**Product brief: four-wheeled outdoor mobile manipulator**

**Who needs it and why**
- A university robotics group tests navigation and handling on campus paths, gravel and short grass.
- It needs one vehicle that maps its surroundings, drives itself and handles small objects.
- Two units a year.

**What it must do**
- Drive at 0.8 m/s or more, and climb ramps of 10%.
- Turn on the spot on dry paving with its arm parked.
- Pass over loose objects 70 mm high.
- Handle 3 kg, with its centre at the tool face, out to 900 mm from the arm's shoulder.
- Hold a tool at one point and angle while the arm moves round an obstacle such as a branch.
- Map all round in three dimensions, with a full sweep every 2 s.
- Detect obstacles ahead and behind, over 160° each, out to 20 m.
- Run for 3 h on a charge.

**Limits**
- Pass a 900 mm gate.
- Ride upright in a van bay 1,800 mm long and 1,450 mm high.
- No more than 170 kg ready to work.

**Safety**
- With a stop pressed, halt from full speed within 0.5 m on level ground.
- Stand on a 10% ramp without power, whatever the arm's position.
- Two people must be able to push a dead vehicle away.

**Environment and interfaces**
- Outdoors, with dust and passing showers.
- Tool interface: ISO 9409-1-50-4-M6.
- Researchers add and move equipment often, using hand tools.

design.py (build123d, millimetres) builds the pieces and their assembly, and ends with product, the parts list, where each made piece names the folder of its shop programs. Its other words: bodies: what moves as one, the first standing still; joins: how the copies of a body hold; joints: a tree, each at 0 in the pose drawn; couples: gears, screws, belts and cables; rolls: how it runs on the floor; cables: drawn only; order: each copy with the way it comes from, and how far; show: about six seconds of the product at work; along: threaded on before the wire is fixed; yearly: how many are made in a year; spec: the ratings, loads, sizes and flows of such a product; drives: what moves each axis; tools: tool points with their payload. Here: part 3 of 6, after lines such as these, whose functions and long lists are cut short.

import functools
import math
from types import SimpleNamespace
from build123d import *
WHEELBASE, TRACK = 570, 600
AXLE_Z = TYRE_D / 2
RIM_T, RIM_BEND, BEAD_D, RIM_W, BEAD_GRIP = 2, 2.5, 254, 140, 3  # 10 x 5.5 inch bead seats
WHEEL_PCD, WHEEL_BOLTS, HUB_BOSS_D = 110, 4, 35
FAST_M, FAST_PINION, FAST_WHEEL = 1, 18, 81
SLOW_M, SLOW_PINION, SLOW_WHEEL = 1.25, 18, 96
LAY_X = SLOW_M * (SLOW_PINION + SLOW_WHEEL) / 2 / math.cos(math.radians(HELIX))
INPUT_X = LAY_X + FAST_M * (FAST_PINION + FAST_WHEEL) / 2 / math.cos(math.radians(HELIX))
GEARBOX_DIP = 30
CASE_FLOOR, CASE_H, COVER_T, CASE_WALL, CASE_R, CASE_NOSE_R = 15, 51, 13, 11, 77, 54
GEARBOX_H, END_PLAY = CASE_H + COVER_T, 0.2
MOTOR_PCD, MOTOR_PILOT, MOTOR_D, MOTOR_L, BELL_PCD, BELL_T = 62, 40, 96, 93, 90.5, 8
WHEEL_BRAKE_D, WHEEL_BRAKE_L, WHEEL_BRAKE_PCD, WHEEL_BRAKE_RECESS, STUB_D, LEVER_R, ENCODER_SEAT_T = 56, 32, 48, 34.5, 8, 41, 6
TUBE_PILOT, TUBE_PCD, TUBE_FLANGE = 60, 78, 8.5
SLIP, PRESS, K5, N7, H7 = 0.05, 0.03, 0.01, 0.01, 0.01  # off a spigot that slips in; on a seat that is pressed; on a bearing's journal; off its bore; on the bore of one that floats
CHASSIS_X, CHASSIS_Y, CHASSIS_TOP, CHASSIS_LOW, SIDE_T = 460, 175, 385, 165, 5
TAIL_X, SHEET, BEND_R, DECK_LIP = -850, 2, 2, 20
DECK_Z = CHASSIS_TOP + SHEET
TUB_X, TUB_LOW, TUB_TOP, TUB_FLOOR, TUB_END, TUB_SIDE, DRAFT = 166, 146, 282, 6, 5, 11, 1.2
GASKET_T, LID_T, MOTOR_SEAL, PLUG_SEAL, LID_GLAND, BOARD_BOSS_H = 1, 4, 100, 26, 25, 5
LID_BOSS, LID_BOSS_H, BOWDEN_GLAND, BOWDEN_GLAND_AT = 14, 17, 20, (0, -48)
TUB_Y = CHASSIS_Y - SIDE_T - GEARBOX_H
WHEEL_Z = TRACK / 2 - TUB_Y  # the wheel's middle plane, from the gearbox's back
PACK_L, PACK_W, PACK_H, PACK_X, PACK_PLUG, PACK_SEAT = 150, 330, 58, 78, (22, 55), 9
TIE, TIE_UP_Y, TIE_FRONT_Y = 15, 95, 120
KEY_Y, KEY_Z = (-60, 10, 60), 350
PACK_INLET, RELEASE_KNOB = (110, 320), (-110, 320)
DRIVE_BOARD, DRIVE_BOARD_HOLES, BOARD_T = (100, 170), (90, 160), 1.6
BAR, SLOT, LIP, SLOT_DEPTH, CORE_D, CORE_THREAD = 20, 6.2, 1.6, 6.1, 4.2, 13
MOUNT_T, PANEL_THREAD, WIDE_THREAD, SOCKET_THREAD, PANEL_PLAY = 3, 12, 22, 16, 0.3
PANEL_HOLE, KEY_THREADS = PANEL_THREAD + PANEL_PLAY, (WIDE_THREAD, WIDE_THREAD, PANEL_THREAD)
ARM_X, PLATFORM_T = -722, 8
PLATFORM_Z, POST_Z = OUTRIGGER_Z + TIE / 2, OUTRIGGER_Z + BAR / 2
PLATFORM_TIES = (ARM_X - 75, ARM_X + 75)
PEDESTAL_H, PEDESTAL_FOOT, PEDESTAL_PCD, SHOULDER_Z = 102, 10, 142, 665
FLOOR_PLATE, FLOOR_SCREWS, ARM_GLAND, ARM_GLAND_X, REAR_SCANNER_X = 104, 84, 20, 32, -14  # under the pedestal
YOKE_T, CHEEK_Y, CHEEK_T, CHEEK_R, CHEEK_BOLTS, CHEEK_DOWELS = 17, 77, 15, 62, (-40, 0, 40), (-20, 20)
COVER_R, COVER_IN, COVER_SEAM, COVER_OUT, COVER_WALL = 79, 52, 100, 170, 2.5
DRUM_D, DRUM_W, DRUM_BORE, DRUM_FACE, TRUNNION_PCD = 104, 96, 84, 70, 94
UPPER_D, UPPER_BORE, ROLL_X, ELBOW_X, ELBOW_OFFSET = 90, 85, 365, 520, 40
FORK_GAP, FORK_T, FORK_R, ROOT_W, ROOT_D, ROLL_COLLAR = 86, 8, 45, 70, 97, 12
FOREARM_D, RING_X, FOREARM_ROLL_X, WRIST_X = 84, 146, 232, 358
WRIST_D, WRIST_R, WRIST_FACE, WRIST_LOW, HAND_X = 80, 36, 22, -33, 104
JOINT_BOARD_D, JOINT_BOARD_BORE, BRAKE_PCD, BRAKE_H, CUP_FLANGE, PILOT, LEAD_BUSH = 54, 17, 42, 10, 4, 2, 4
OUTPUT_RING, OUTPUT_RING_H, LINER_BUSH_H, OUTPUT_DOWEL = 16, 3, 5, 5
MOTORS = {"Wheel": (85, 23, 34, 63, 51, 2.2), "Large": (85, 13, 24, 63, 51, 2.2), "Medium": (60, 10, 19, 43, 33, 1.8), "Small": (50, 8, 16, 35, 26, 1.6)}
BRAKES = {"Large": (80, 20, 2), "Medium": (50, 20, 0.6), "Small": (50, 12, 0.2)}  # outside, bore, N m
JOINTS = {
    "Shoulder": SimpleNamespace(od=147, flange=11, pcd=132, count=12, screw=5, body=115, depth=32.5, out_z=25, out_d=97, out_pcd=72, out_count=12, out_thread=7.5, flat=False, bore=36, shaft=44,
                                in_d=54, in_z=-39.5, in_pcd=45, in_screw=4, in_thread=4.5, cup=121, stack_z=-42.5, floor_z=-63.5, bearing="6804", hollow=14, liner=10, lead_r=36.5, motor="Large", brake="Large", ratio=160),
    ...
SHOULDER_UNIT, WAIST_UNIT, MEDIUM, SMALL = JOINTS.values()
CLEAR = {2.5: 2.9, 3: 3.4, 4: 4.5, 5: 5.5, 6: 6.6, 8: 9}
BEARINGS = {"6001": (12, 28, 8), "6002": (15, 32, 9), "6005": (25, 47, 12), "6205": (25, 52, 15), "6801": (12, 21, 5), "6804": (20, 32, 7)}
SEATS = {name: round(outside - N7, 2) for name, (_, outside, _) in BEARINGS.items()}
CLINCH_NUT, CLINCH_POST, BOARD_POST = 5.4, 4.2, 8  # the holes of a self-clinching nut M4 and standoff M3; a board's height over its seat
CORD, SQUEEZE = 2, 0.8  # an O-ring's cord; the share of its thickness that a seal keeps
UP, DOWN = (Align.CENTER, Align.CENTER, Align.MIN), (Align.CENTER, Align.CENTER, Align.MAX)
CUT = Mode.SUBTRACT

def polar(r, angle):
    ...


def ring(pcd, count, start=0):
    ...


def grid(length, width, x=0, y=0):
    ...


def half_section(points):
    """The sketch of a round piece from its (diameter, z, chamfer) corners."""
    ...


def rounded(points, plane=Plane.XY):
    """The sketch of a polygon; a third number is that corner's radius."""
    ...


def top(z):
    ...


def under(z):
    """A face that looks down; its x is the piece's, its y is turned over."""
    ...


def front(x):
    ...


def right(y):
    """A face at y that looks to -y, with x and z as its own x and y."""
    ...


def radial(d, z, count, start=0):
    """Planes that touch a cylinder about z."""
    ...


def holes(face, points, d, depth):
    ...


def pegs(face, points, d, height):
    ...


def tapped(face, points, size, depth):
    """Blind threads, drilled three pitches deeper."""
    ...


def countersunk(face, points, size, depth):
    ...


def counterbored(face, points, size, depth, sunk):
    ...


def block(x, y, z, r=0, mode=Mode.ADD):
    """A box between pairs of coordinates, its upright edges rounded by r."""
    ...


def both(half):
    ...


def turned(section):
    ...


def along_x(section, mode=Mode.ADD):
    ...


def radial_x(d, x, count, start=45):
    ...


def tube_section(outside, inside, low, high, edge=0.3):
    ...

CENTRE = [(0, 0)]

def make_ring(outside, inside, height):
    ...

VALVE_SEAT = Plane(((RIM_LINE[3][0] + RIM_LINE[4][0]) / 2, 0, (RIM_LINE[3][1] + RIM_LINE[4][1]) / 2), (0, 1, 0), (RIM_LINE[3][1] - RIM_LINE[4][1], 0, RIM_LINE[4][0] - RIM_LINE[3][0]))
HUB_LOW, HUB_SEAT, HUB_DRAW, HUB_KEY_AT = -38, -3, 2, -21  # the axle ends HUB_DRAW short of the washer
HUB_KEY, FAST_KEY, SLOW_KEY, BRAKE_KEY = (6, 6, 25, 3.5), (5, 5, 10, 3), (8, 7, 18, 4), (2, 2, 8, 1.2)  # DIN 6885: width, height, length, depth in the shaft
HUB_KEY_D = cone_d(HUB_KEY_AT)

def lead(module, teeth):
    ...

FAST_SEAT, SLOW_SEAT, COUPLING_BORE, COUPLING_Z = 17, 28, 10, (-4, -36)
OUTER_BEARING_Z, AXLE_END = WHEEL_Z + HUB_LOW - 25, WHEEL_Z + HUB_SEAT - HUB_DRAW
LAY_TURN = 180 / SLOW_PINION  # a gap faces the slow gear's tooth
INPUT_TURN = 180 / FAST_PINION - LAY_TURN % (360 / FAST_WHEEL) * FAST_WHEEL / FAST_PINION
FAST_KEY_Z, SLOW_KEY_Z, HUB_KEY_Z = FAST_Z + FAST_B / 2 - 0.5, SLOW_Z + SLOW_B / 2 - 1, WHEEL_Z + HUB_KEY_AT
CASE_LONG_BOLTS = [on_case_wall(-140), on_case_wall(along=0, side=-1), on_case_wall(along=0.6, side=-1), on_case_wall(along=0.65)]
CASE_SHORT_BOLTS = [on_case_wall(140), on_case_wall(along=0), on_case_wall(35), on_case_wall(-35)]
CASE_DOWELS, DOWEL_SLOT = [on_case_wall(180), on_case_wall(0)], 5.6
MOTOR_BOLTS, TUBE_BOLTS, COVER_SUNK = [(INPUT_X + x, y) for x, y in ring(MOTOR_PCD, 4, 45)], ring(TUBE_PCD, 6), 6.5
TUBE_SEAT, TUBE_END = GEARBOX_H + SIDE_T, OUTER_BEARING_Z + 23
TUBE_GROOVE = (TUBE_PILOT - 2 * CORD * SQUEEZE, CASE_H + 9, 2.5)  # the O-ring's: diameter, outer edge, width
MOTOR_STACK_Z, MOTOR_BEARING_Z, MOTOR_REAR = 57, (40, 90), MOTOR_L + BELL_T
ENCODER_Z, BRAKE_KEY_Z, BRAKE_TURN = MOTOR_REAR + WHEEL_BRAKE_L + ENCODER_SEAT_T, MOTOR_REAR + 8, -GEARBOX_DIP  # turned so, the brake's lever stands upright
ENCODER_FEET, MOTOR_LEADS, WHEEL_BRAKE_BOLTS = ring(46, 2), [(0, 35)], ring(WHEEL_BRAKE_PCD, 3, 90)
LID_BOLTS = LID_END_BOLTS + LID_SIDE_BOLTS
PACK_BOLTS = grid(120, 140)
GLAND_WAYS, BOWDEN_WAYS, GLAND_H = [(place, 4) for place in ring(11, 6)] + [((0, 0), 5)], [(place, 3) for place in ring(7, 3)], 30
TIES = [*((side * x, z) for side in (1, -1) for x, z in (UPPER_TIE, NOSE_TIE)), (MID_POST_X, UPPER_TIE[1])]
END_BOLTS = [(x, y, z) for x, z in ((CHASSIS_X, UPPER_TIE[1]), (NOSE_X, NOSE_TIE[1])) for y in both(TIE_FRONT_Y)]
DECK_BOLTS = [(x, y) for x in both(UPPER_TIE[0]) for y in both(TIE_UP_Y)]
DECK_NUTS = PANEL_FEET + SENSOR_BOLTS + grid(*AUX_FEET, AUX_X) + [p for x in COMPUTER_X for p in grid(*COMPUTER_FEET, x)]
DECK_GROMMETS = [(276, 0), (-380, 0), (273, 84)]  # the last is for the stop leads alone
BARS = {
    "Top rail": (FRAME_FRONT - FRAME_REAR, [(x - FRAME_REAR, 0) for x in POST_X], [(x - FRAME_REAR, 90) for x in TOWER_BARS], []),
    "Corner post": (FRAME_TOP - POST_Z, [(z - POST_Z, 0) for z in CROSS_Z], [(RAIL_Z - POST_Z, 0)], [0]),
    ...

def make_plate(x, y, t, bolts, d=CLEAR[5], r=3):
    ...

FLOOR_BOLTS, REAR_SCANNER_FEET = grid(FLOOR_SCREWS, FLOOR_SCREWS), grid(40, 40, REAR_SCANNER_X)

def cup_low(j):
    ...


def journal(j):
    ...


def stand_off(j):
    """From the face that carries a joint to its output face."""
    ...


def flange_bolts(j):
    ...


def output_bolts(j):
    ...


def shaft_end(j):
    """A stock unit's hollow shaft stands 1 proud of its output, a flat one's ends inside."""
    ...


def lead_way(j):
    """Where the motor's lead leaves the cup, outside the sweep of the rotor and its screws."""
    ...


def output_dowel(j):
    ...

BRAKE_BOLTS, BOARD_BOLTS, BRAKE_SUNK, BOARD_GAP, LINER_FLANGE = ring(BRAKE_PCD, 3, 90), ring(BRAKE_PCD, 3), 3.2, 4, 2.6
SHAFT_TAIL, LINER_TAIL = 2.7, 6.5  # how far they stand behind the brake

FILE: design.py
def make_reducer_output(size):
    j = JOINTS[size]
    with BuildPart() as disc:
        revolve(half_section(tube_section(j.out_d, j.shaft + 0.6, 2.3, j.out_z, 0.4)), Axis.Z)
        holes(top(j.out_z), output_bolts(j), j.screw, j.out_thread)
        if not j.flat:
            holes(top(j.out_z), output_dowel(j), OUTPUT_DOWEL, 6)
    return disc.part


def make_reducer_input(size):
    j = JOINTS[size]
    with BuildPart() as shaft:
        revolve(half_section([(j.bore, j.in_z), (j.in_d, j.in_z, 0.3), (j.in_d, j.in_z + j.in_thread + 1.1), (j.shaft, j.in_z + j.in_thread + 1.1), (j.shaft, shaft_end(j)), (j.bore, shaft_end(j))]), Axis.Z)
        holes(under(j.in_z), ring(j.in_pcd, 6), j.in_screw, j.in_thread)
    return shaft.part


def cup_section(size):
    j = JOINTS[size]
    stator, stack, _, _, _, rim = MOTORS[j.motor]
    seat, width = SEATS[j.bearing], BEARINGS[j.bearing][2]
    room, step = stator - 2 * rim + 0.8, -j.depth - 0.5
    tail = [(stator + 10, cup_low(j), 0.5), (stator + 10, step - 4), (j.cup - SLIP, step - 4, 0.5)] if j.cup > stator + 10 else [(j.cup - SLIP, cup_low(j), 0.5)]
    return [(seat - 4, cup_low(j)), *tail, (j.cup - SLIP, -CUP_FLANGE), (j.od, -CUP_FLANGE, 0.3), (j.od, 0, 0.3), (j.body + 0.02, 0, 0.4), (j.body + 0.02, step), (stator + 0.05, step, 0.4),
            (stator + 0.05, j.stack_z - stack), (room, j.stack_z - stack), (room, j.floor_z), (seat, j.floor_z, 0.3), (seat, j.floor_z - width), (seat - 4, j.floor_z - width)]


def make_motor_cup(size):
    j = JOINTS[size]
    with BuildPart() as cup:
        revolve(half_section(cup_section(size)), Axis.Z)
        holes(top(0), flange_bolts(j), CLEAR[j.screw], CUP_FLANGE)
        holes(top(j.floor_z), BRAKE_BOLTS, 3, j.floor_z - cup_low(j))
        holes(top(j.floor_z), [lead_way(j)], LEAD_BUSH + 0.1, j.floor_z - cup_low(j))
    return cup.part


def rotor_low(size):
    return JOINTS[size].stack_z - MOTORS[JOINTS[size].motor][1] - 2


def rotor_shaft_section(size):
    j, bore = JOINTS[size], MOTORS[JOINTS[size].motor][4]
    seat, end, collar = bore - 0.03, cup_low(j) - BRAKE_H - SHAFT_TAIL, max(bore, j.in_d) + 5
    return [(j.hollow, end, 0.3), (journal(j) + K5, end, 0.3), (journal(j) + K5, rotor_low(size)), (seat, rotor_low(size), 0.3), (seat, j.stack_z + 2), (collar, j.stack_z + 2, 0.3), (collar, j.in_z + PILOT, 0.3),
            (j.in_d + 0.02, j.in_z + PILOT, 0.3), (j.in_d + 0.02, j.in_z), (j.hollow, j.in_z, 0.3)]


def make_rotor_shaft(size):
    j = JOINTS[size]
    with BuildPart() as shaft:
        revolve(half_section(rotor_shaft_section(size)), Axis.Z)
        holes(top(j.in_z), ring(j.in_pcd, 3), CLEAR[j.in_screw], j.in_z - rotor_low(size))
        block((journal(j) / 2 - 0.6, journal(j)), both(journal(j)), (cup_low(j) - 20, cup_low(j) - 0.5), mode=CUT)  # flat for the brake's disc
    return shaft.part


def make_brake(size):
    """It hangs from z = 0 by screws of its own, and carries the board."""
    outside, bore, _ = BRAKES[size]
    with BuildPart() as brake:
        revolve(half_section([(bore + 1.5, -BRAKE_H), (outside, -BRAKE_H, 0.5), (outside, 0), (35, 0), (35, -4), (bore + 1.5, -4)]), Axis.Z)
        holes(top(0), BRAKE_BOLTS, CLEAR[3], BRAKE_H)
        holes(top(BRAKE_SUNK - BRAKE_H), BRAKE_BOLTS, 6, BRAKE_SUNK)
        holes(under(-BRAKE_H), BOARD_BOLTS, 3, 6)
        holes(top(0), [lead_way(JOINTS["Shoulder" if size == "Large" else size])], 4.5, BRAKE_H)
    return brake.part


def make_brake_disc(size):
    bore = BRAKES[size][1]
    with BuildPart() as disc:
        revolve(half_section(tube_section(34, bore + 0.04, -3.8, -0.8, 0.1)), Axis.Z)
        block((bore / 2 - 0.57, bore / 2 + 1), both(4), (-3.8, -0.8))
    return disc.part


def make_encoder_ring(bore):
    return make_ring(28, bore + 0.04, 1.4)


def liner_seat(j):
    """In a flat unit's output, or else in the link."""
    return j.shaft + (0.6 if j.flat else 2)


def liner_d(j):
    return j.hollow - 2


def make_cable_liner(size):
    """It turns with the output. It keeps the cables off the spinning shaft, runs in a bush in that shaft's tail, and brings the joint's angle to the board."""
    j = JOINTS[size]
    low, seat, tube, flange = cup_low(j) - BRAKE_H - LINER_TAIL, shaft_end(j) + 1, liner_d(j) - SLIP, liner_seat(j) - SLIP
    return turned([(j.liner, low, 0.2), (tube, low, 0.2), (tube, seat), (flange, seat, 0.3), (flange, seat + LINER_FLANGE, 0.3), (j.liner, seat + LINER_FLANGE, 0.8)])


def make_liner_bush(j):
    return turned(tube_section(j.hollow + PRESS, liner_d(j), 0, LINER_BUSH_H, 0.2))


def make_joint_board():
    with BuildPart() as board:
        Cylinder(JOINT_BOARD_D / 2, BOARD_T, align=UP)
        Hole(JOINT_BOARD_BORE / 2)
        holes(top(BOARD_T), BOARD_BOLTS, 3.2, BOARD_T)
    return board.part


def joint_threads(face, j):
    tapped(face, flange_bolts(j), j.screw, 8)


def joint_foot(face, j, depth):
    """Pilot, screw holes and cable way for a reducer's output, which comes from above this face; for a stock unit the liner's seat and a dowel too."""
    holes(face, CENTRE, j.out_d + 0.02, PILOT)
    if not j.flat:
        holes(face, CENTRE, liner_seat(j), PILOT + 2 + LINER_FLANGE)
        holes(face, output_dowel(j), OUTPUT_DOWEL, PILOT + 6)
    holes(face, output_bolts(j), CLEAR[j.screw], depth)
    holes(face, CENTRE, j.hollow + 2, depth)


# ---------------------------------------------------------------- the arm's links

PEDESTAL_Z = PLATFORM_Z + PLATFORM_T
YOKE_Z = PEDESTAL_Z + PEDESTAL_H + stand_off(WAIST_UNIT) - PILOT
YOKE_TOP, SKIRT_T, SKIRT_H = YOKE_Z + YOKE_T, 3, 60
CHEEK_H = SHOULDER_Z - YOKE_TOP
PLATFORM_BOLTS = [(x - ARM_X, y) for x in PLATFORM_TIES for y in both(TIE_UP_Y)]
PEDESTAL_BOLTS, YOKE_DOWELS = ring(PEDESTAL_PCD, 6, 30), [(x, CHEEK_Y + CHEEK_T / 2) for x in CHEEK_DOWELS]
YOKE_BOLTS, SKIRT_BOLTS = [(x, y) for x in CHEEK_BOLTS for y in both(CHEEK_Y + CHEEK_T / 2)], ring(100, 2)
INNER_BOLTS, OUTER_BOLTS = [(48, -75), (-48, -180)], [(-48, -75), (48, -180)]
PEDESTAL = [(114, 0, 0.5), (PEDESTAL_PCD + 16, 0, 0.5), (PEDESTAL_PCD + 16, PEDESTAL_FOOT, 0.5), (122, PEDESTAL_FOOT), (122, PEDESTAL_H, 0.5), (WAIST_UNIT.cup, PEDESTAL_H, 0.5), (WAIST_UNIT.cup, PEDESTAL_H - 18), (114, PEDESTAL_H - 24)]


def make_arm_platform():
    with BuildPart() as plate:
        add(make_plate(both(88), both(CHASSIS_Y), PLATFORM_T, PLATFORM_BOLTS, r=6))
        holes(top(PLATFORM_T), PEDESTAL_BOLTS, CLEAR[6], PLATFORM_T)
        holes(top(PLATFORM_T), FLOOR_BOLTS, 4, PLATFORM_T)
        holes(top(PLATFORM_T), CENTRE, 90, PLATFORM_T)
        for side in (-1, 1):
            block(both(55), sorted((side * 100, side * 152)), (0, PLATFORM_T), 12, CUT)
    return plate.part


def make_pedestal():
    with BuildPart() as pedestal:
        revolve(half_section(PEDESTAL), Axis.Z)
        holes(top(PEDESTAL_FOOT), PEDESTAL_BOLTS, 6, PEDESTAL_FOOT)
        joint_threads(top(PEDESTAL_H), WAIST_UNIT)
    return pedestal.part


def make_yoke_plate():
    with BuildPart() as plate:
        block(both(CHEEK_R - 4), both(CHEEK_Y + CHEEK_T), (0, YOKE_T), 6)
        joint_foot(under(0), WAIST_UNIT, YOKE_T)
        counterbored(top(YOKE_T), output_bolts(WAIST_UNIT), 4, YOKE_T, 4.2)
        holes(top(YOKE_T), YOKE_BOLTS, CLEAR[6], YOKE_T)
        holes(top(YOKE_T), YOKE_DOWELS, 6, 9)  # they place the driven cheek; the idle one is placed by its bearing
        holes(top(YOKE_T), SKIRT_BOLTS, 4, YOKE_T)
        holes(top(YOKE_T), CENTRE, ARM_GLAND, YOKE_T)  # M20 x 1.5, for the gland that shuts the waist's liner
    return plate.part


def make_turret_skirt():
    with BuildPart() as skirt:
        block(both(COVER_R), both(COVER_SEAM + 2), (-SKIRT_H, SKIRT_T), 14)
        fillet(skirt.faces().sort_by(Axis.Z)[-1].edges(), 2)
        block(both(COVER_R - COVER_WALL), both(COVER_SEAM + 2 - COVER_WALL), (-SKIRT_H, 0), 14 - COVER_WALL, CUT)
        for side in (-1, 1):
            block(both(CHEEK_R + 0.5), sorted((side * (CHEEK_Y - 0.5), side * (CHEEK_Y + CHEEK_T + 0.5))), (0, SKIRT_T), mode=CUT)
        holes(top(SKIRT_T), SKIRT_BOLTS, CLEAR[4], SKIRT_T)
        holes(top(SKIRT_T), CENTRE, ARM_GLAND + 11, SKIRT_T)
    return skirt.part


def arch(r, low, z, corner=0):
    """Round about the shoulder's axis, and straight down from there."""
    foot = (corner,) * bool(corner)
    return rounded([(-r, -low, *foot), (r, -low, *foot), (r, r, r - 0.01), (-r, r, r - 0.01)], top(z))


def make_cheek(driven):
    """Its inner face is z = 0 and its y is up."""
    with BuildPart() as cheek:
        with BuildSketch() as outline:
            Circle(SHOULDER_UNIT.od / 2 if driven else CHEEK_R)
            Rectangle(2 * CHEEK_R, CHEEK_H, align=(Align.CENTER, Align.MAX))
            if driven:
                fillet(outline.vertices().filter_by_position(Axis.Y, 1 - CHEEK_H, -1), 20)
        extrude(amount=-CHEEK_T)
        block(both(38), (25 - CHEEK_H, -82), (-CHEEK_T, 0), 12, CUT)
        holes(top(0), INNER_BOLTS + OUTER_BOLTS, 4, CHEEK_T)
        tapped(right(-CHEEK_H), [(x, -CHEEK_T / 2) for x in CHEEK_BOLTS], 6, 14)
        if driven:
            holes(top(0), CENTRE, SHOULDER_UNIT.cup, CHEEK_T)
            holes(right(-CHEEK_H), [(x, -CHEEK_T / 2) for x in CHEEK_DOWELS], 6, 10)
            holes(top(0), flange_bolts(SHOULDER_UNIT), SHOULDER_UNIT.screw, CHEEK_T)
        else:
            holes(top(0), CENTRE, SEATS["6005"], BEARINGS["6005"][2])
            holes(top(0), CENTRE, 41, CHEEK_T)
    return cheek.part


COVER_LOW, SEAM_Z, COVER_WAY = CHEEK_H - SKIRT_T - 1, CHEEK_Y - COVER_SEAM, GLAND_H + 20


def make_inner_cover():
    face = CHEEK_Y - COVER_IN
    with BuildPart() as cover:
        loft([arch(COVER_R, COVER_LOW, SEAM_Z), arch(COVER_R - 1, COVER_LOW, face - 5), arch(COVER_R - 2.5, COVER_LOW, face - 1.5), arch(COVER_R - 6, COVER_LOW, face)], ruled=True)
        loft([arch(COVER_R - COVER_WALL, COVER_LOW + 1, SEAM_Z), arch(COVER_R - 1 - COVER_WALL, COVER_LOW + 1, face - 6), arch(COVER_R - 7, COVER_LOW + 1, face - COVER_WALL)], ruled=True, mode=CUT)
        holes(top(face), CENTRE, SHOULDER_UNIT.body + 4, 4)
        holes(top(face), [(0, COVER_WAY - CHEEK_H)], 14, 4)  # the cable's way
        pegs(top(0), INNER_BOLTS, 13, face - 1)
        counterbored(top(face), INNER_BOLTS, 4, face, face - 3)
    return cover.part


def outer_cover_body(inset):
    """Crowned, and leaning in toward its foot."""
    end = CHEEK_Y - COVER_OUT + inset
    rows = [(COVER_R, SEAM_Z - 0.4 + bool(inset)), (COVER_R - 2, SEAM_Z - 25), (COVER_R - 6, SEAM_Z - 50), (COVER_R - 10, end + 7), (COVER_R - 13, end + 2), (COVER_R - 19, end)]
    with BuildPart() as body:
        loft([arch(r - inset, COVER_LOW - inset, z, 14 - inset) for r, z in rows], ruled=True)
        extrude(rounded([(-45, end - 0.2), (-COVER_LOW - 5, end + 9), (-COVER_LOW - 5, end - 5), (-45, end - 5)], Plane.YZ), COVER_R, both=True, mode=CUT)
    return body.part


def make_outer_cover():
    with BuildPart() as cover:
        pegs(under(-CHEEK_T), [(x, -y) for x, y in OUTER_BOLTS], 13, COVER_OUT - CHEEK_Y)
        with BuildPart(mode=Mode.INTERSECT):
            add(outer_cover_body(1))
            block(both(COVER_R), (-COVER_LOW, 0), (SEAM_Z - 2, 0))
        add(outer_cover_body(0) - outer_cover_body(COVER_WALL))
        holes(top(-CHEEK_T), OUTER_BOLTS, CLEAR[4], 4)
        holes(top(-CHEEK_T - 3), OUTER_BOLTS, 8, COVER_OUT)
    return cover.part


DRUM_IDLE, DRUM_FLOOR, DRUM_WAY, SPIGOT_L, TUBE_BOLT = 4 - DRUM_W / 2, 10, 34, 20, 10
UPPER_TUBE_X, UPPER_TUBE_ID = (DRUM_FACE, ROLL_X - ROLL_COLLAR), 84
TRUNNION = [(16, -4, 0.5), (DRUM_BORE - SLIP, -4, 0.5), (DRUM_BORE - SLIP, 0), (SHOULDER_UNIT.body, 0, 0.5), (SHOULDER_UNIT.body, 6, 0.5), (31, 6), (31, CHEEK_Y + DRUM_IDLE), (25 + K5, CHEEK_Y + DRUM_IDLE), (25 + K5, CHEEK_Y + DRUM_IDLE + 13, 0.5), (16, CHEEK_Y + DRUM_IDLE + 13, 0.5)]
ROLL_SLEEVE = [(MEDIUM.cup, -ROLL_COLLAR - SPIGOT_L, 0.5), (UPPER_BORE - 0.2, -ROLL_COLLAR - SPIGOT_L, 0.8), (UPPER_BORE - 0.2, -ROLL_COLLAR), (UPPER_D, -ROLL_COLLAR), (UPPER_D, 0, 0.3), (MEDIUM.cup, 0, 0.5)]
RED_RING = tube_section(104, UPPER_D + 0.1, -15, -1, 1.5)

def make_shoulder_drum():
    """x runs along the upper arm, y along the shoulder's axis."""
    r, driven = DRUM_D / 2, Plane((0, DRUM_W / 2 + PILOT, 0), (1, 0, 0), (0, 1, 0))
    with BuildPart() as drum:
        extrude(rounded([(-r, -r, r - 0.01), (DRUM_FACE, -r), (DRUM_FACE, r), (-r, r, r - 0.01)], right(DRUM_IDLE)), DRUM_IDLE - DRUM_W / 2 - PILOT)
        along_x([(0, DRUM_FACE), (UPPER_BORE - 0.2, DRUM_FACE), (UPPER_BORE - 0.2, DRUM_FACE + SPIGOT_L), (0, DRUM_FACE + SPIGOT_L)])
        holes(right(DRUM_IDLE), CENTRE, DRUM_BORE, DRUM_W / 2 - DRUM_IDLE - DRUM_FLOOR)
        holes(front(DRUM_FACE + SPIGOT_L), CENTRE, 68, DRUM_FACE + SPIGOT_L - DRUM_WAY)
        joint_foot(driven, SHOULDER_UNIT, DRUM_FLOOR + PILOT)
        tapped(right(DRUM_IDLE), ring(TRUNNION_PCD, 4, 45), 4, 8)
        for face in radial_x(UPPER_BORE, DRUM_FACE + TUBE_BOLT, 4):
            holes(face, CENTRE, 4, 10)
    return drum.part


def make_trunnion():
    with BuildPart() as trunnion:
        revolve(half_section(TRUNNION), Axis.Z)
        holes(top(6), ring(TRUNNION_PCD, 4, 45), CLEAR[4], 6)
    return trunnion.part


def make_upper_arm_tube():
    length = UPPER_TUBE_X[1] - UPPER_TUBE_X[0]
    with BuildPart() as tube:
        Cylinder(UPPER_D / 2, length, align=UP)
        Hole(UPPER_TUBE_ID / 2)
        for end in (top(length), under(0)):  # bored for the spigots, which are bonded with epoxy in a gap of 0.1
            holes(end, CENTRE, UPPER_BORE, SPIGOT_L + 1)
        for face in radial(UPPER_D, TUBE_BOLT, 4, 45) + radial(UPPER_D, length - TUBE_BOLT, 4, 45):
            holes(face, CENTRE, CLEAR[4], 4)
    return tube.part


def make_roll_sleeve():
    with BuildPart() as sleeve:
        revolve(half_section(ROLL_SLEEVE), Axis.Z)
        joint_threads(top(0), MEDIUM)
        for face in radial(UPPER_BORE, -ROLL_COLLAR - TUBE_BOLT, 4, 45):
            holes(face, CENTRE, 4, 9)
    return sleeve.part


ROOT_FACE = ROLL_X + stand_off(MEDIUM)
ROOT_X = (ROOT_FACE + 28, ROOT_FACE + 60)
FORK_BOLTS = grid(18, 54, sum(ROOT_X) / 2)
ELBOW_AT = (ELBOW_X, ELBOW_OFFSET)
ELBOW_COVER_BOLTS = [(ROOT_X[1] + 22, -8), (ELBOW_X, ELBOW_OFFSET + 35)]


def back(x):
    """A face at x that looks to -x."""
    return Plane((x, 0, 0), (0, 1, 0), (-1, 0, 0))


def make_fork_root():
    with BuildPart() as root:
        along_x([(0, ROLL_X + 1), (ROOT_D, ROLL_X + 1), (ROOT_D, ROOT_X[0]), (0, ROOT_X[0])])
        extrude(rounded([(*c, 3) for c in (grid(ROOT_W, FORK_GAP)[k] for k in (0, 2, 3, 1))], front(ROOT_X[0])), ROOT_X[1] - ROOT_X[0])
        holes(back(ROLL_X + 1), CENTRE, MEDIUM.od + 2, ROOT_FACE - PILOT - ROLL_X - 1)
        joint_foot(back(ROOT_FACE - PILOT), MEDIUM, 8)
        holes(front(ROOT_X[1]), CENTRE, 60, ROOT_X[1] - ROOT_FACE - 6)
        tapped(top(FORK_GAP / 2), FORK_BOLTS, 5, 10.5)
        tapped(under(-FORK_GAP / 2), FORK_BOLTS, 5, 10.5)
    return root.part


def fork_outline(inset, z):
    w, r = ROOT_W / 2 - inset, FORK_R - inset
    return rounded([(ROOT_X[0] + inset, -w, 6), (ELBOW_X + r, -w, 74 - inset), (ELBOW_X + r, ELBOW_OFFSET + r, r - 1), (ELBOW_X - r, ELBOW_OFFSET + r, r - 7), (ELBOW_X - r, w, 11 + inset), (ROOT_X[0] + inset, w, 6)], top(z))


def make_upper_fork_plate():
    with BuildPart() as plate:
        extrude(fork_outline(0, 0), FORK_T)
        counterbored(top(FORK_T), FORK_BOLTS, 5, FORK_T, 5)
        joint_foot(Plane((*ELBOW_AT, 0), (1, 0, 0), (0, 0, -1)), MEDIUM, FORK_T)
        holes(top(FORK_T), ELBOW_COVER_BOLTS, 4, FORK_T)
    return plate.part


def make_lower_fork_plate():
    with BuildPart() as plate:
        extrude(fork_outline(0, -FORK_T), FORK_T)
        counterbored(under(-FORK_T), FORK_BOLTS, 5, FORK_T, 5)
        holes(top(0), [ELBOW_AT], SEATS["6804"], BEARINGS["6804"][2])
        holes(top(0), [ELBOW_AT], 28, FORK_T)
        holes(top(0), [(ROOT_X[1] + 14, 0)], 12, FORK_T)  # the cable's way
    return plate.part


def make_elbow_cover():
    with BuildPart() as cover:
        extrude(fork_outline(4, 0), 6)
        fillet(cover.faces().sort_by(Axis.Z)[-1].edges(), 2.5)
        holes(top(4), [ELBOW_AT], 50, 4)
        holes(top(6), ELBOW_COVER_BOLTS, CLEAR[4], 6)
        holes(top(6), ELBOW_COVER_BOLTS[1:], 16, 3)
    return cover.part


ELBOW_FACE, ELBOW_LOW, ELBOW_R, ELBOW_PAD, NECK_Y, NECK_Z = FORK_GAP / 2 + PILOT - stand_off(MEDIUM), 4 - FORK_GAP / 2, 46, 2, 26, 38
FOREARM_SPIGOT, COLLAR_SPIGOT, RING_BOLT_X, ELBOW_CAP_BOLTS = 76, 68, RING_X + 10, ring(80, 4, 45)
FUSE_FLOOR, FUSE_AT, FUSE_H, FUSE_TAB = RING_X - 3, (3, 8), 13, 17  # the wrist's fuse in the forearm
ELBOW_CAP = [(14, -11, 0.5), (20 + K5, -11, 0.5), (20 + K5, -4), (23, -4), (23, -3), (2 * ELBOW_R, -3, 0.3), (2 * ELBOW_R, 0), (MEDIUM.cup - SLIP, 0), (MEDIUM.cup - SLIP, 3, 0.3), (63, 3, 0.3), (63, 0), (14, 0)]
FOREARM_TUBE = [(FOREARM_SPIGOT, RING_X, 0.5), (FOREARM_D, RING_X, 0.3), (FOREARM_D, FOREARM_ROLL_X, 0.5), (SMALL.cup, FOREARM_ROLL_X, 0.5), (SMALL.cup, FOREARM_ROLL_X - 13), (FOREARM_SPIGOT, FOREARM_ROLL_X - 13)]
BLACK_RING = tube_section(104, FOREARM_D + 0.1, RING_X, RING_X + 20, 2)
WRIST_ROOT = FOREARM_ROLL_X + stand_off(SMALL) + 1
WRIST_COLLAR = [(84, -16, 0.3), (90, -16, 1), (90, 1, 1), (COLLAR_SPIGOT - SLIP, 1), (COLLAR_SPIGOT - SLIP, 19, 0.5), (56, 19, 0.5), (56, 6), (SMALL.hollow + 2, 6), (SMALL.hollow + 2, 0), (SMALL.out_d + 0.02, 0), (SMALL.out_d + 0.02, -PILOT, 0.3), (84, -PILOT)]
# ISO 9409-1-50-4-M6: a spigot of 63 h8, a recess of 31.5 H7, and a hole of 6 H7 between two of the four threads
TOOL_FACE, TOOL_RIM, TOOL_FLOOR, TOOL_SPIGOT, TOOL_RECESS, TOOL_CLEAR = 18, 7, 4, 62.98, 31.51, 7  # the last is the recess's depth over the socket, for a tool's boss
TOOL_BOLTS, TOOL_PIN = ring(50, 4, 45), ring(50, 1)
TOOL_D, TOOL_SKIRT = SMALL.od + 8, SMALL.od + 2
TOOL_FLANGE = [(TOOL_SKIRT, -16, 0.3), (TOOL_D, -16, 0.8), (TOOL_D, TOOL_RIM, 1.5), (TOOL_SPIGOT, TOOL_RIM), (TOOL_SPIGOT, TOOL_FACE, 0.5), (TOOL_RECESS, TOOL_FACE, 0.5), (TOOL_RECESS, TOOL_FLOOR), (SMALL.hollow + 2, TOOL_FLOOR, 0.3),
               (SMALL.hollow + 2, 0), (SMALL.out_d + 0.02, 0), (SMALL.out_d + 0.02, -PILOT, 0.3), (TOOL_SKIRT, -PILOT)]
CAMERA_LEAD_X = RING_X + 29
CAMERA_X, CAMERA_Y, CAMERA_BOLTS, CAMERA_ENDS = WRIST_ROOT + 35, 2 - WRIST_D / 2, both(9), (-77, 100)


def make_elbow_housing():
    """The forearm's root: x runs along the forearm, z along the elbow's axis."""
    flange = RING_X - 8
    with BuildPart() as housing:
        with BuildSketch(top(ELBOW_LOW)) as plan:
            Circle(ELBOW_R)
            Rectangle(flange, 2 * NECK_Y, align=(Align.MIN, Align.CENTER))
            with Locations((flange, 0)):
                Rectangle(ELBOW_PAD, 2 * NECK_Y + 24, align=(Align.MIN, Align.CENTER))
            fillet([v for v in plan.vertices() if abs(abs(v.Y) - NECK_Y) < 0.01], 11)
        extrude(amount=NECK_Z - ELBOW_LOW)
        block((-ELBOW_R, ELBOW_R + 4), both(ELBOW_R), (ELBOW_FACE, NECK_Z), mode=CUT)
        along_x([(0, flange), (FOREARM_D, flange), (FOREARM_D, RING_X), (FOREARM_SPIGOT - SLIP, RING_X), (FOREARM_SPIGOT - SLIP, RING_X + SPIGOT_L), (0, RING_X + SPIGOT_L)])
        holes(top(ELBOW_FACE), CENTRE, MEDIUM.cup, ELBOW_FACE - ELBOW_LOW)
        joint_threads(top(ELBOW_FACE), MEDIUM)
        tapped(under(ELBOW_LOW), ELBOW_CAP_BOLTS, 3, 7)
        holes(front(RING_X + SPIGOT_L), CENTRE, 62, RING_X + SPIGOT_L - FUSE_FLOOR)
        tapped(front(FUSE_FLOOR), [(FUSE_AT[0] + FUSE_TAB, FUSE_AT[1])], 3, 8)
        holes(front(RING_X), [(0, -24)], 12, RING_X - 30)  # the cable's way
        for y, way in ((-NECK_Y + 16, 1), (NECK_Y - 16, -1)):
            extrude(rounded([(58, -28, 12), (flange - 13, -28, 12), (flange - 13, 28, 12), (58, 28, 12)], right(y)), 30 * way, mode=CUT)
        for face in radial_x(FOREARM_SPIGOT, RING_BOLT_X, 4):
            holes(face, CENTRE, 4, 8)
    return housing.part


def make_wrist_fuse():
    """A holder with a blade fuse under a lid; both leads leave its top."""
    with BuildPart() as holder:
        block(both(12), both(6), (0, FUSE_H), 2)
        block((0, FUSE_TAB + 5), both(5), (0, 2), 3)
        holes(top(2), [(FUSE_TAB, 0)], CLEAR[3], 2)
    return holder.part


def make_elbow_cap():
    with BuildPart() as cap:
        revolve(half_section(ELBOW_CAP), Axis.Z)
        countersunk(under(-3), ELBOW_CAP_BOLTS, 3, 3)
    return cap.part


def make_forearm_tube():
    with BuildPart() as tube:
        revolve(half_section(FOREARM_TUBE), Axis.Z)
        joint_threads(top(FOREARM_ROLL_X), SMALL)
        for face in radial(FOREARM_D, RING_BOLT_X, 4, 45):
            holes(face, CENTRE, CLEAR[4], 5)
        holes(radial(FOREARM_D, CAMERA_LEAD_X, 1, 180)[0], CENTRE, 7, 5)  # the camera's lead comes out here
    return tube.part


def make_black_ring():
    with BuildPart() as collar:
        revolve(half_section(BLACK_RING), Axis.Z)
        for face in radial(104, RING_BOLT_X, 4, 45):
            counterbored(face, CENTRE, 4, 11, 5)
    return collar.part


def make_wrist_collar():
    with BuildPart() as collar:
        revolve(half_section(WRIST_COLLAR), Axis.Z)
        holes(top(6), output_bolts(SMALL), CLEAR[SMALL.screw], 6)
        for face in radial(COLLAR_SPIGOT, 12, 4, 45):
            holes(face, CENTRE, 3, 10)
    return collar.part


def make_wrist_body():
    """x runs along the forearm, z along the wrist's axis."""
    neck, centre = WRIST_X - WRIST_R - 5, Plane((WRIST_X, 0, WRIST_FACE))
    with BuildPart() as body:
        along_x([(0, WRIST_ROOT), (WRIST_D, WRIST_ROOT), (WRIST_D, neck), (0, neck)])
        extrude(rounded([(neck, -WRIST_R), (WRIST_X + WRIST_R, -WRIST_R, WRIST_R - 0.01), (WRIST_X + WRIST_R, WRIST_R, WRIST_R - 0.01), (neck, WRIST_R)], top(WRIST_LOW)), WRIST_FACE - WRIST_LOW)
        holes(back(WRIST_ROOT), CENTRE, COLLAR_SPIGOT, neck - WRIST_ROOT - 4)
        holes(centre, CENTRE, SMALL.cup, WRIST_FACE - WRIST_LOW)
        holes(back(WRIST_ROOT), [(0, 27.5)], 8, WRIST_X - 20 - WRIST_ROOT)  # the cable's way
        joint_threads(centre, SMALL)
        tapped(Plane((WRIST_X, 0, WRIST_LOW), (1, 0, 0), (0, 0, -1)), ring(SMALL.pcd, 2, 45), 2.5, 6)
        for face in radial_x(WRIST_D, WRIST_ROOT + 11, 4):
            holes(face, CENTRE, CLEAR[3], 7)
        block((WRIST_ROOT, neck), (-WRIST_D, CAMERA_Y), both(WRIST_D), mode=CUT)
        holes(right(CAMERA_Y), [(CAMERA_X + x, 0) for x in CAMERA_BOLTS], 3, 12)
    return body.part


def make_wrist_cap():
    with BuildPart() as cap:
        Cylinder(WRIST_R, 7, align=UP)
        fillet(cap.edges().sort_by(Axis.Z)[-1], 5)
        holes(top(4.5), CENTRE, SMALL.cup - 4, 4.5)
        counterbored(top(7), ring(SMALL.pcd, 2, 45), 2.5, 7, 5)
    return cap.part


HAND_Z = WRIST_FACE + stand_off(SMALL) - PILOT
HAND_BACK = WRIST_D / 2 + 2
HAND_WALL, HAND_WAY = 2, HAND_BACK + 7.5


def make_hand_bracket():
    """x runs to the tool, z along the wrist's axis."""
    r, half, crown = WRIST_R, 25, HAND_Z + FORK_T
    touch = polar(r, math.degrees(math.atan2(crown, half) - math.acos(r / math.hypot(half, crown))))
    spot = lambda y, z: (HAND_BACK, y, z)
    with BuildPart() as bracket:
        extrude(Face(Wire([Edge.make_three_point_arc(spot(-touch[0], touch[1]), spot(0, -r), spot(*touch)), *Wire.make_polygon([spot(*touch), spot(half, crown), spot(-half, crown), spot(-touch[0], touch[1])], False).edges()])), HAND_X - HAND_BACK, (1, 0, 0))
        extrude(rounded([(-half, -half, half - 0.01), (HAND_BACK, -half), (HAND_BACK, half), (-half, half, half - 0.01)], top(HAND_Z)), FORK_T)
        joint_foot(under(HAND_Z), SMALL, FORK_T)
        holes(front(HAND_X), CENTRE, SMALL.cup, HAND_X - HAND_BACK - HAND_WALL)
        joint_threads(front(HAND_X), SMALL)
        holes(top(crown), [(HAND_WAY, 0)], 7, crown - 26)  # the cable's way
    return bracket.part


def make_tool_flange():
    with BuildPart() as flange:
        revolve(half_section(TOOL_FLANGE), Axis.Z)
        holes(top(TOOL_FLOOR), output_bolts(SMALL), CLEAR[SMALL.screw], TOOL_FLOOR)
        tapped(top(TOOL_FACE), TOOL_BOLTS, 6, 9)
        holes(top(TOOL_FACE), TOOL_PIN, 6, 7)
    return flange.part


def make_tool_socket():
    """M8, with four sunk contacts: supply and CAN for a tool."""
    body = SMALL.hollow + 2 - SLIP
    with BuildPart() as socket:
        revolve(half_section([(0, 0.5), (body, 0.5, 0.3), (body, TOOL_FLOOR), (12, TOOL_FLOOR), (12, TOOL_FLOOR + 1), (8, TOOL_FLOOR + 1), (8, TOOL_FACE - TOOL_CLEAR, 0.5), (0, TOOL_FACE - TOOL_CLEAR)]), Axis.Z)
        holes(top(TOOL_FACE - TOOL_CLEAR), ring(3.4, 5)[1:], 1, 5)
    return socket.part


def make_tool_cap():
    """It lies on the tool face, z = 0, and its skirt is pushed over the spigot, 0.1 tight."""
    skirt, crown = TOOL_RIM + 0.3 - TOOL_FACE, 9
    with BuildPart() as cap:
        pegs(top(skirt), CENTRE, 68, crown - skirt)
        fillet(cap.edges().sort_by(Axis.Z)[-1], 13)
        holes(top(0), CENTRE, TOOL_SPIGOT - 0.1, -skirt)
        holes(top(crown - 4), CENTRE, 30, crown - 4)
    return cap.part


def make_camera():
    """A depth camera, 177 long; its foot is z = 0 and it looks along x."""
    with BuildPart() as camera:
        extrude(rounded([(-22, 0, 4), (22, 0, 4), (22, 35, 6), (-22, 32, 10)], right(CAMERA_ENDS[1])), CAMERA_ENDS[1] - CAMERA_ENDS[0])
        holes(front(22), [(y, 17) for y in (-35, 32, 58)], 13, 2)
        holes(top(35), [(x, 0) for x in CAMERA_BOLTS], CLEAR[3], 35)
        holes(top(35), [(x, 0) for x in CAMERA_BOLTS], 6.5, 31)
    return camera.part


# ---------------------------------------------------------------- where each copy sits, and in what order it goes in
# Screws in metal are set with medium thread-locking compound
# No bearing is pressed through its balls: where a sleeve can't reach the ring that goes on, the outer piece of that fit is warmed

PLACES, BODIES, JOINS, HINGES, COUPLES, DRIVES = {}, {"chassis": []}, [], [], [], []
X, Y, Z = Vector(1, 0, 0), Vector(0, 1, 0), Vector(0, 0, 1)


def numbers(v):
    return [round(a, 4) + 0 for a in v]


def spot(frame, point=(0, 0, 0)):
    return (frame * Pos(*point)).position


def heading(frame, way):
    return spot(frame, way) - frame.position


def at(origin, z_dir=Z, x_dir=X):
    return Location(Plane(origin, x_dir, z_dir))


def on(face, points):
    return [Location(face) * Pos(*p) for p in points]


def join(first, second, how):
    JOINS.append([first, second, how])


def hinge(name, base, moves, frame, **words):
    HINGES.append({"name": name, "type": "hinge", "on": base, "moves": moves, "at": numbers(frame.position), "axis": numbers(heading(frame, Z)), **words})


class Bench:
    """Copies that are put together in one frame; ways are given in that frame."""

    def __init__(self, name, frame=Location(), body="chassis"):
        self.name, self.frame, self.body, self.steps = name, frame, body, []

    def copy(self, piece, place=Location(), body=None):
        PLACES.setdefault(piece, []).append(self.frame * place)
        name = f"{piece}-{len(PLACES[piece])}"
        BODIES.setdefault(body or self.body, []).append(name)
        return name

    def step(self, names, way, travel, then=(), **words):
        comes = {"path": [numbers(heading(self.frame, move)) for move in (way * travel, *then)]} if then else {"from": numbers(heading(self.frame, way)), "travel": travel}
        self.steps.append({"put": list(names), **(comes if self.steps and "in_place" not in words else {}), **words})
        return names

    def put(self, piece, place=Location(), way=None, travel=60, body=None, **words):
        """One copy or several alike; they come along their own z unless a way is given."""
        places = place if isinstance(place, list) else [place]
        names = self.step([self.copy(piece, p, body) for p in places], heading(places[0], Z) if way is None else way, travel, **words)
        return names if isinstance(place, list) else names[0]

    def screw(self, piece, face, points=CENTRE, body=None, travel=None, then=()):
        return self.put(piece, on(face, points), travel=travel or float(piece.rpartition("x")[2]) + 1, body=body, then=then)

    def take(self, bench, way, travel, **words):
        if len(bench.steps) == 1:
            return self.step(bench.steps[0]["put"], way, travel, **words)
        self.steps.append({"group": bench.name, "steps": bench.steps})
        first = len(self.steps) == 1
        self.step(["@" + bench.name], way, travel, **words)
        if first:
            self.steps[-1] = {"put": self.steps[-1]["put"]}

    def bearing(self, name, place, way, housing, inner_body, travel=30):
        outer, inner = self.step([self.copy(f"Bearing {name} outer ring", place), self.copy(f"Bearing {name} inner ring", place, inner_body)], way, travel)
        if housing:
            join(outer, housing, "press")
        return inner

    def fitting(self, piece, place, wall, thread=PANEL_THREAD):
        """A panel part from the front, and its nut from behind."""
        name = self.put(piece, place, travel=15)
        self.put(f"Panel nut M{thread}", place * Pos(0, 0, -wall - 3), -heading(place, Z), 12)
        return name

    def pressed(self, piece, places, into, way=None, travel=10):
        JOINS.extend([name, into, "press"] for name in self.put(piece, places, way, travel))

    def posts(self, sheet, wall, place, pattern):
        """Four standoffs that are clinched into a sheet from its far face."""
        self.pressed(f"Clinch standoff M3x{wall + BOARD_POST}", on(place * Pos(0, 0, -wall), grid(*pattern)), sheet, -heading(place, Z), 15)

    def board(self, piece, place, pattern):
        self.put(piece, place * Pos(0, 0, BOARD_POST), travel=15)
        self.screw("Cap screw M3x6", place * Pos(0, 0, BOARD_POST + BOARD_T), grid(*pattern), travel=26)

    def washered(self, screw, face, points, washer="Wide washer M5"):
        self.put(washer, on(face, points), travel=10)
        self.screw(screw, Location(face) * Pos(0, 0, 1), points)


class Bar(Bench):
    """A length of profile; its slot nuts slide in before it is fitted."""

    def __init__(self, piece, place):
        super().__init__("")
        self.piece, self.place = piece, place
        self.bar = self.put(piece, place)
        self.name = self.bar.lower().replace("-", " ") + " with nuts"

    def nuts(self, face, points):
        """Under the points of a plane that lies on the profile."""
        along, out = heading(self.place, Z), heading(Location(face), Z)
        names = [self.copy("Slot nut M5", at(p.position - out * LIP, out, along)) for p in on(face, points)]
        if len(self.steps) == 1:
            self.step([], along, BARS[self.piece][0])
        self.steps[1]["put"] += names

    def cap(self, bench, *ends):
        for end in ends:
            place = self.place * (Pos(0, 0, BARS[self.piece][0]) if end else Rot(180, 0, 0))
            join(bench.put("End cap", place, travel=10), self.bar, "press")


robot = Bench("robot")
FLIP = Rot(180, 0, 0)
WHEELS = {f"{end} {side}": Pos(x, 0, 0) * Rot(0, 0, turn) * at((0, -TUB_Y, AXLE_Z), -Y, (*polar(1, -GEARBOX_DIP)[:1], 0, polar(1, -GEARBOX_DIP)[1]))
          for end, x in (("front", WHEELBASE / 2), ("rear", -WHEELBASE / 2)) for side, turn in (("right", 0), ("left", 180))}
AXLES, TYRES = {}, {}


def keyed(bench, piece, place, d, key, z, shaft):
    """A key is tapped into a seat of P9, which is drawn at the key's width"""
    join(bench.put(piece, place * Pos(d / 2 - key[3], 0, z), heading(place, X), 10), shaft, "press")


def coupling_hub(bench, place, body):
    bench.put("Coupling hub", place, travel=25, body=body)
    bench.screw("Set screw M4x8", place * Location(front(COUPLING_BORE / 2 + 7.5)), [(0, 6)], body, 30)


def wheel_motor(name):
    spin = f"{name} rotor"
    motor, turn = Bench(f"{name} motor", WHEELS[name] * Pos(INPUT_X, 0, 0) * FLIP), Rot(0, 0, -INPUT_TURN - 90)
    housing = motor.put("Motor housing")
    front_ring = motor.bearing("6002", Pos(0, 0, MOTOR_BEARING_Z[0]), Z, housing, spin, 60)
    stator, _ = motor.step([motor.copy(f"Wheel motor {part}", Pos(0, 0, MOTOR_STACK_Z)) for part in ("stator", "windings")], Z, 50)
    join(stator, housing, "glue")
    core = Bench(f"{name} motor shaft", motor.frame, spin)
    shaft = core.put("Motor shaft", turn)
    rotor = core.put("Wheel motor rotor", Pos(0, 0, MOTOR_STACK_Z))
    join(rotor, shaft, "glue")
    motor.take(core, Z, 75)
    bell = Bench(f"{name} end bell", motor.frame)
    rear_ring = bell.bearing("6002", Pos(0, 0, MOTOR_BEARING_Z[1]), -Z, bell.put("End bell"), spin)
    motor.take(bell, Z, 25)
    JOINS.extend([ring_, shaft, "press"] for ring_ in (front_ring, rear_ring))
    motor.screw("Cap screw M3x16", top(MOTOR_REAR), ring(BELL_PCD, 4, 45))
    join(motor.put("Key 2x2x8", turn * Pos(STUB_D / 2 - BRAKE_KEY[3], 0, BRAKE_KEY_Z), heading(turn, X), 10, spin), shaft, "press")
    brake, encoder = (Rot(0, 0, BRAKE_TURN) * Pos(0, 0, z) for z in (MOTOR_REAR, ENCODER_Z))
    motor.step([motor.copy("Wheel brake", brake), motor.copy("Wheel brake disc", turn * Pos(0, 0, MOTOR_REAR), spin)], Z, 50)
    motor.put("Encoder seat", brake * Pos(0, 0, WHEEL_BRAKE_L), travel=20)
    motor.screw("Cap screw M3x45", encoder, WHEEL_BRAKE_BOLTS)
    _, disc = motor.step([motor.copy("Wheel encoder", encoder), motor.copy("Wheel encoder disc", encoder * Pos(0, 0, 3), spin)], Z, 15)
    join(disc, shaft, "glue")
    motor.screw("Cap screw M3x8", encoder * Pos(0, 0, 3), ENCODER_FEET)
    coupling_hub(motor, turn * Pos(0, 0, -COUPLING_Z[1]) * FLIP, spin)
    DRIVES.append({"joint": f"{name} wheel", "by": [stator, rotor], "rated": 54, "peak": 100, "speed": 215, "brake": True})  # 2.4 N m x 24 x 0.94; 1 m/s
    return motor


def gearbox(name):
    frame, wheel, lay, spin = WHEELS[name], f"{name} wheel", f"{name} layshaft", f"{name} rotor"
    box = Bench(f"{name} gearbox", frame)
    case = box.put("Gear case")
    lay_at, input_at = Pos(LAY_X, 0, 0) * Rot(0, 0, LAY_TURN), Pos(INPUT_X, 0, 0) * Rot(0, 0, INPUT_TURN)
    seats = (("6005", 0, wheel), ("6002", LAY_X, lay), ("6001", INPUT_X, spin))
    rings = [box.bearing(size, Pos(x, 0, CASE_FLOOR - BEARINGS[size][2]), Z, case, body, 55) for size, x, body in seats]
    join(box.put("Lip seal 12x22", Pos(INPUT_X, 0, 5) * FLIP, -Z, 12), case, "press")
    pinion = box.put("Input shaft", input_at, travel=70, body=spin)
    coupling_hub(box, input_at * Pos(0, 0, COUPLING_Z[0]) * FLIP, spin)
    box.put("Coupling spider", input_at * Pos(0, 0, COUPLING_Z[0] - 21), -Z, 15, spin)
    box.take(wheel_motor(name), -Z, 40)
    box.washered("Cap screw M5x20", top(CASE_FLOOR - 6), MOTOR_BOLTS, "Sealing washer M5")
    middle = Bench(f"{name} layshaft set", frame, lay)
    layshaft = middle.put("Layshaft", lay_at)
    keyed(middle, "Key 5x5x10", lay_at, FAST_SEAT, FAST_KEY, FAST_KEY_Z, layshaft)
    fast = middle.put("Fast gear", lay_at, -Z, 25)
    join(fast, layshaft, "press")
    box.take(middle, Z, 50, lead=round(-lead(FAST_M, FAST_WHEEL), 1), at=numbers(spot(frame * lay_at)))
    output = Bench(f"{name} axle set", frame, wheel)
    axle = AXLES[name] = output.put("Axle")
    keyed(output, "Key 8x7x18", Location(), SLOW_SEAT, SLOW_KEY, SLOW_KEY_Z, axle)
    slow = output.put("Slow gear", way=-Z, travel=50)
    join(slow, axle, "press")
    box.take(output, Z, 60, lead=round(lead(SLOW_M, SLOW_WHEEL), 1), at=numbers(frame.position))
    box.pressed("Dowel 5x16", on(top(CASE_H - 7.5), CASE_DOWELS), case)
    upper = [box.bearing(size, Pos(x, 0, CASE_H), Z, None, body) for size, x, body in seats[1:]]
    box.put("Gear cover", Pos(0, 0, CASE_H), travel=145)  # cold, it slides over the outer rings and the dowels
    JOINS.extend([ring_, shaft, "press"] for ring_, shaft in zip(rings + upper, (axle, layshaft, pinion, layshaft, pinion)))
    box.screw("Cap screw M5x16", top(GEARBOX_H - COVER_SUNK), CASE_SHORT_BOLTS)
    for joint, place in ((wheel, Pos(0, 0, WHEEL_Z)), (lay, lay_at), (spin, input_at)):
        hinge(joint, "chassis", joint, frame * place)
    COUPLES.append({"follows": lay, "drive": wheel, "ratio": -SLOW_WHEEL / SLOW_PINION, "between": [layshaft, slow]})
    COUPLES.append({"follows": spin, "drive": lay, "ratio": -FAST_WHEEL / FAST_PINION, "between": [pinion, fast]})
    return box


def drive_unit(end, x):
    unit, floor = Bench(f"{end} drive unit", Pos(x, 0, 0)), TUB_LOW + TUB_FLOOR + BOARD_BOSS_H
    unit.put("Drive housing")
    for length, turn in ((BOARD_POST, 0), (45, 180)):
        unit.screw(f"Standoff M3x{length}", top(floor), grid(*DRIVE_BOARD_HOLES))
        unit.put("Drive controller board", Pos(0, 0, floor + length) * Rot(0, 0, turn), travel=130)
        floor += length + BOARD_T
    unit.screw("Cap screw M3x6", top(floor), grid(*DRIVE_BOARD_HOLES))
    for side, way in (("right", -Y), ("left", Y)):
        unit.put("O-ring 100x2", Pos(-x, 0, 0) * WHEELS[f"{end} {side}"] * Pos(INPUT_X, 0, -CORD * SQUEEZE / 2), travel=10)
        unit.take(gearbox(f"{end} {side}"), way, 165)
        unit.screw("Cap screw M5x65", Pos(-x, 0, 0) * WHEELS[f"{end} {side}"] * Pos(0, 0, GEARBOX_H - COVER_SUNK), CASE_LONG_BOLTS)
    lid = Bench(f"{end} housing lid", unit.frame * Rot(0, 0, 180 * (x < 0)) * Pos(0, 0, TUB_TOP + GASKET_T * SQUEEZE))
    lid.put("Housing lid")
    lid.fitting("Lid gland", Pos(0, 0, LID_T), LID_T, LID_GLAND)
    lid.fitting("Bowden gland", Pos(*BOWDEN_GLAND_AT, LID_T), LID_T, BOWDEN_GLAND)
    unit.put("Lid gasket", Pos(0, 0, TUB_TOP), travel=70)
    unit.take(lid, Z, 80)
    unit.washered("Button screw M4x12", top(TUB_TOP + GASKET_T * SQUEEZE + LID_T), LID_BOLTS, "Sealing washer M4")
    for turn in (0, 180):
        pack = Rot(0, 0, turn) * Pos(PACK_X, 0, TUB_LOW)
        sealed = Bench(f"{end} pack {turn // 180 + 1}", unit.frame * pack)
        sealed.put("Traction battery")
        sealed.put("O-ring 26x2", Pos(*PACK_PLUG, -CORD * SQUEEZE / 2), travel=20)
        unit.take(sealed, -Z, 20)
        unit.put("Spacer sleeve M5", on(pack * Location(under(0)), PACK_BOLTS))
        unit.washered("Cap screw M5x16", pack * Location(under(-PACK_SEAT)), PACK_BOLTS)
    return unit


def axle_tube(name):
    tube = Bench(f"{name} axle tube", WHEELS[name])
    housing = tube.put("Axle tube")
    join(tube.bearing("6205", Pos(0, 0, OUTER_BEARING_Z), -Z, housing, f"{name} wheel", 95), AXLES[name], "press")
    tube.put("O-ring 56x2", Pos(0, 0, TUBE_GROOVE[1] - TUBE_GROOVE[2] / 2), -Z, 10)
    robot.take(tube, heading(tube.frame, Z), 140)  # by a sleeve on the bearing's inner ring, through the seal's seat
    join(robot.put("Lip seal 25x40", tube.frame * Pos(0, 0, TUBE_END - 7), travel=50), housing, "press")
    robot.screw("Cap screw M6x20", tube.frame * Pos(0, 0, TUBE_SEAT + TUBE_FLANGE), TUBE_BOLTS)


def wheel(name):
    body, out, centre = f"{name} wheel", heading(WHEELS[name], Z), WHEELS[name] * Pos(0, 0, WHEEL_Z)
    join(robot.put("Key 6x6x25", WHEELS[name] * Pos(HUB_KEY_D / 2 - HUB_KEY[3], 0, HUB_KEY_Z), heading(centre, X), 10, body), AXLES[name], "press")
    join(robot.put("Hub", centre, travel=40, body=body), AXLES[name], "press")
    robot.put("Thick washer M10", centre * Pos(0, 0, HUB_SEAT), travel=18, body=body)
    robot.screw("Cap screw M10x25", centre * Pos(0, 0, HUB_SEAT + 4), body=body)
    outer = Bench(f"{name} wheel set", centre, body)
    rim = outer.put("Outer rim half")
    join(outer.put("Inner rim half", FLIP, travel=20), rim, "weld")
    outer.put("Tyre valve", Location(VALVE_SEAT), travel=8)
    TYRES[name] = outer.put("Tyre", travel=170)  # its beads are levered over the flange by way of the well, and not pushed straight on
    join(TYRES[name], rim, "press")
    robot.take(outer, out, 110)
    robot.screw("Cap screw M8x14", centre * Pos(0, 0, RIM_T), ring(WHEEL_PCD, WHEEL_BOLTS), body)


def side_face(side, y):
    """Looks outward at that side, with the robot's z as its y; x is turned over on the left."""
    return at((0, side * y, 0), Y * side, X * -side)


def chassis():
    robot.take(drive_unit("front", WHEELBASE / 2), Z, 0)
    robot.put("Side plate", Location(right(SIDE_T - CHASSIS_Y)), -Y, 130)
    axle_tube("front right")
    robot.take(drive_unit("rear", -WHEELBASE / 2), Y, 130)
    axle_tube("rear right")
    robot.put("Tie bar", [at((x, 0, z), -Y) for x, z in TIES], Y, 20)
    robot.screw("Button screw M5x16", right(-CHASSIS_Y), TIES)
    robot.put("Side plate", Location(right(CHASSIS_Y)), Y, 130)
    robot.screw("Button screw M5x16", side_face(1, CHASSIS_Y), [(-x, z) for x, z in TIES])
    axle_tube("front left")
    axle_tube("rear left")
    for end, turn in (("front", Location()), ("rear", Rot(0, 0, 180))):
        plate = Bench(f"{end} end plate", turn)
        plate.put("End plate")
        for y, piece, thread in zip(KEY_Y, ("Blue button", "Amber button", "Blue lamp"), KEY_THREADS):
            plate.fitting(piece, Location(front(CHASSIS_X)) * Pos(y, KEY_Z), SHEET, thread)
        plate.fitting("Pack charge socket", Location(front(CHASSIS_X)) * Pos(*PACK_INLET), SHEET, SOCKET_THREAD)
        plate.fitting("Brake release knob", Location(front(CHASSIS_X)) * Pos(*RELEASE_KNOB), SHEET)
        robot.take(plate, heading(turn, X), 60, then=[Z * 220])
        robot.put("Button screw M5x10", [turn * at(p, X, Y) for p in END_BOLTS], travel=11)
    deck = Bench("deck")
    sheet = deck.put("Deck", Pos(0, 0, DECK_Z) * FLIP)
    deck.pressed("Clinch nut M4", [at((*p, CHASSIS_TOP), -Z) for p in DECK_NUTS], sheet)
    robot.take(deck, Z, 30)
    robot.screw("Button screw M5x10", top(DECK_Z), DECK_BOLTS)
    robot.put("Grommet 20", on(top(CHASSIS_TOP), DECK_GROMMETS), travel=8)
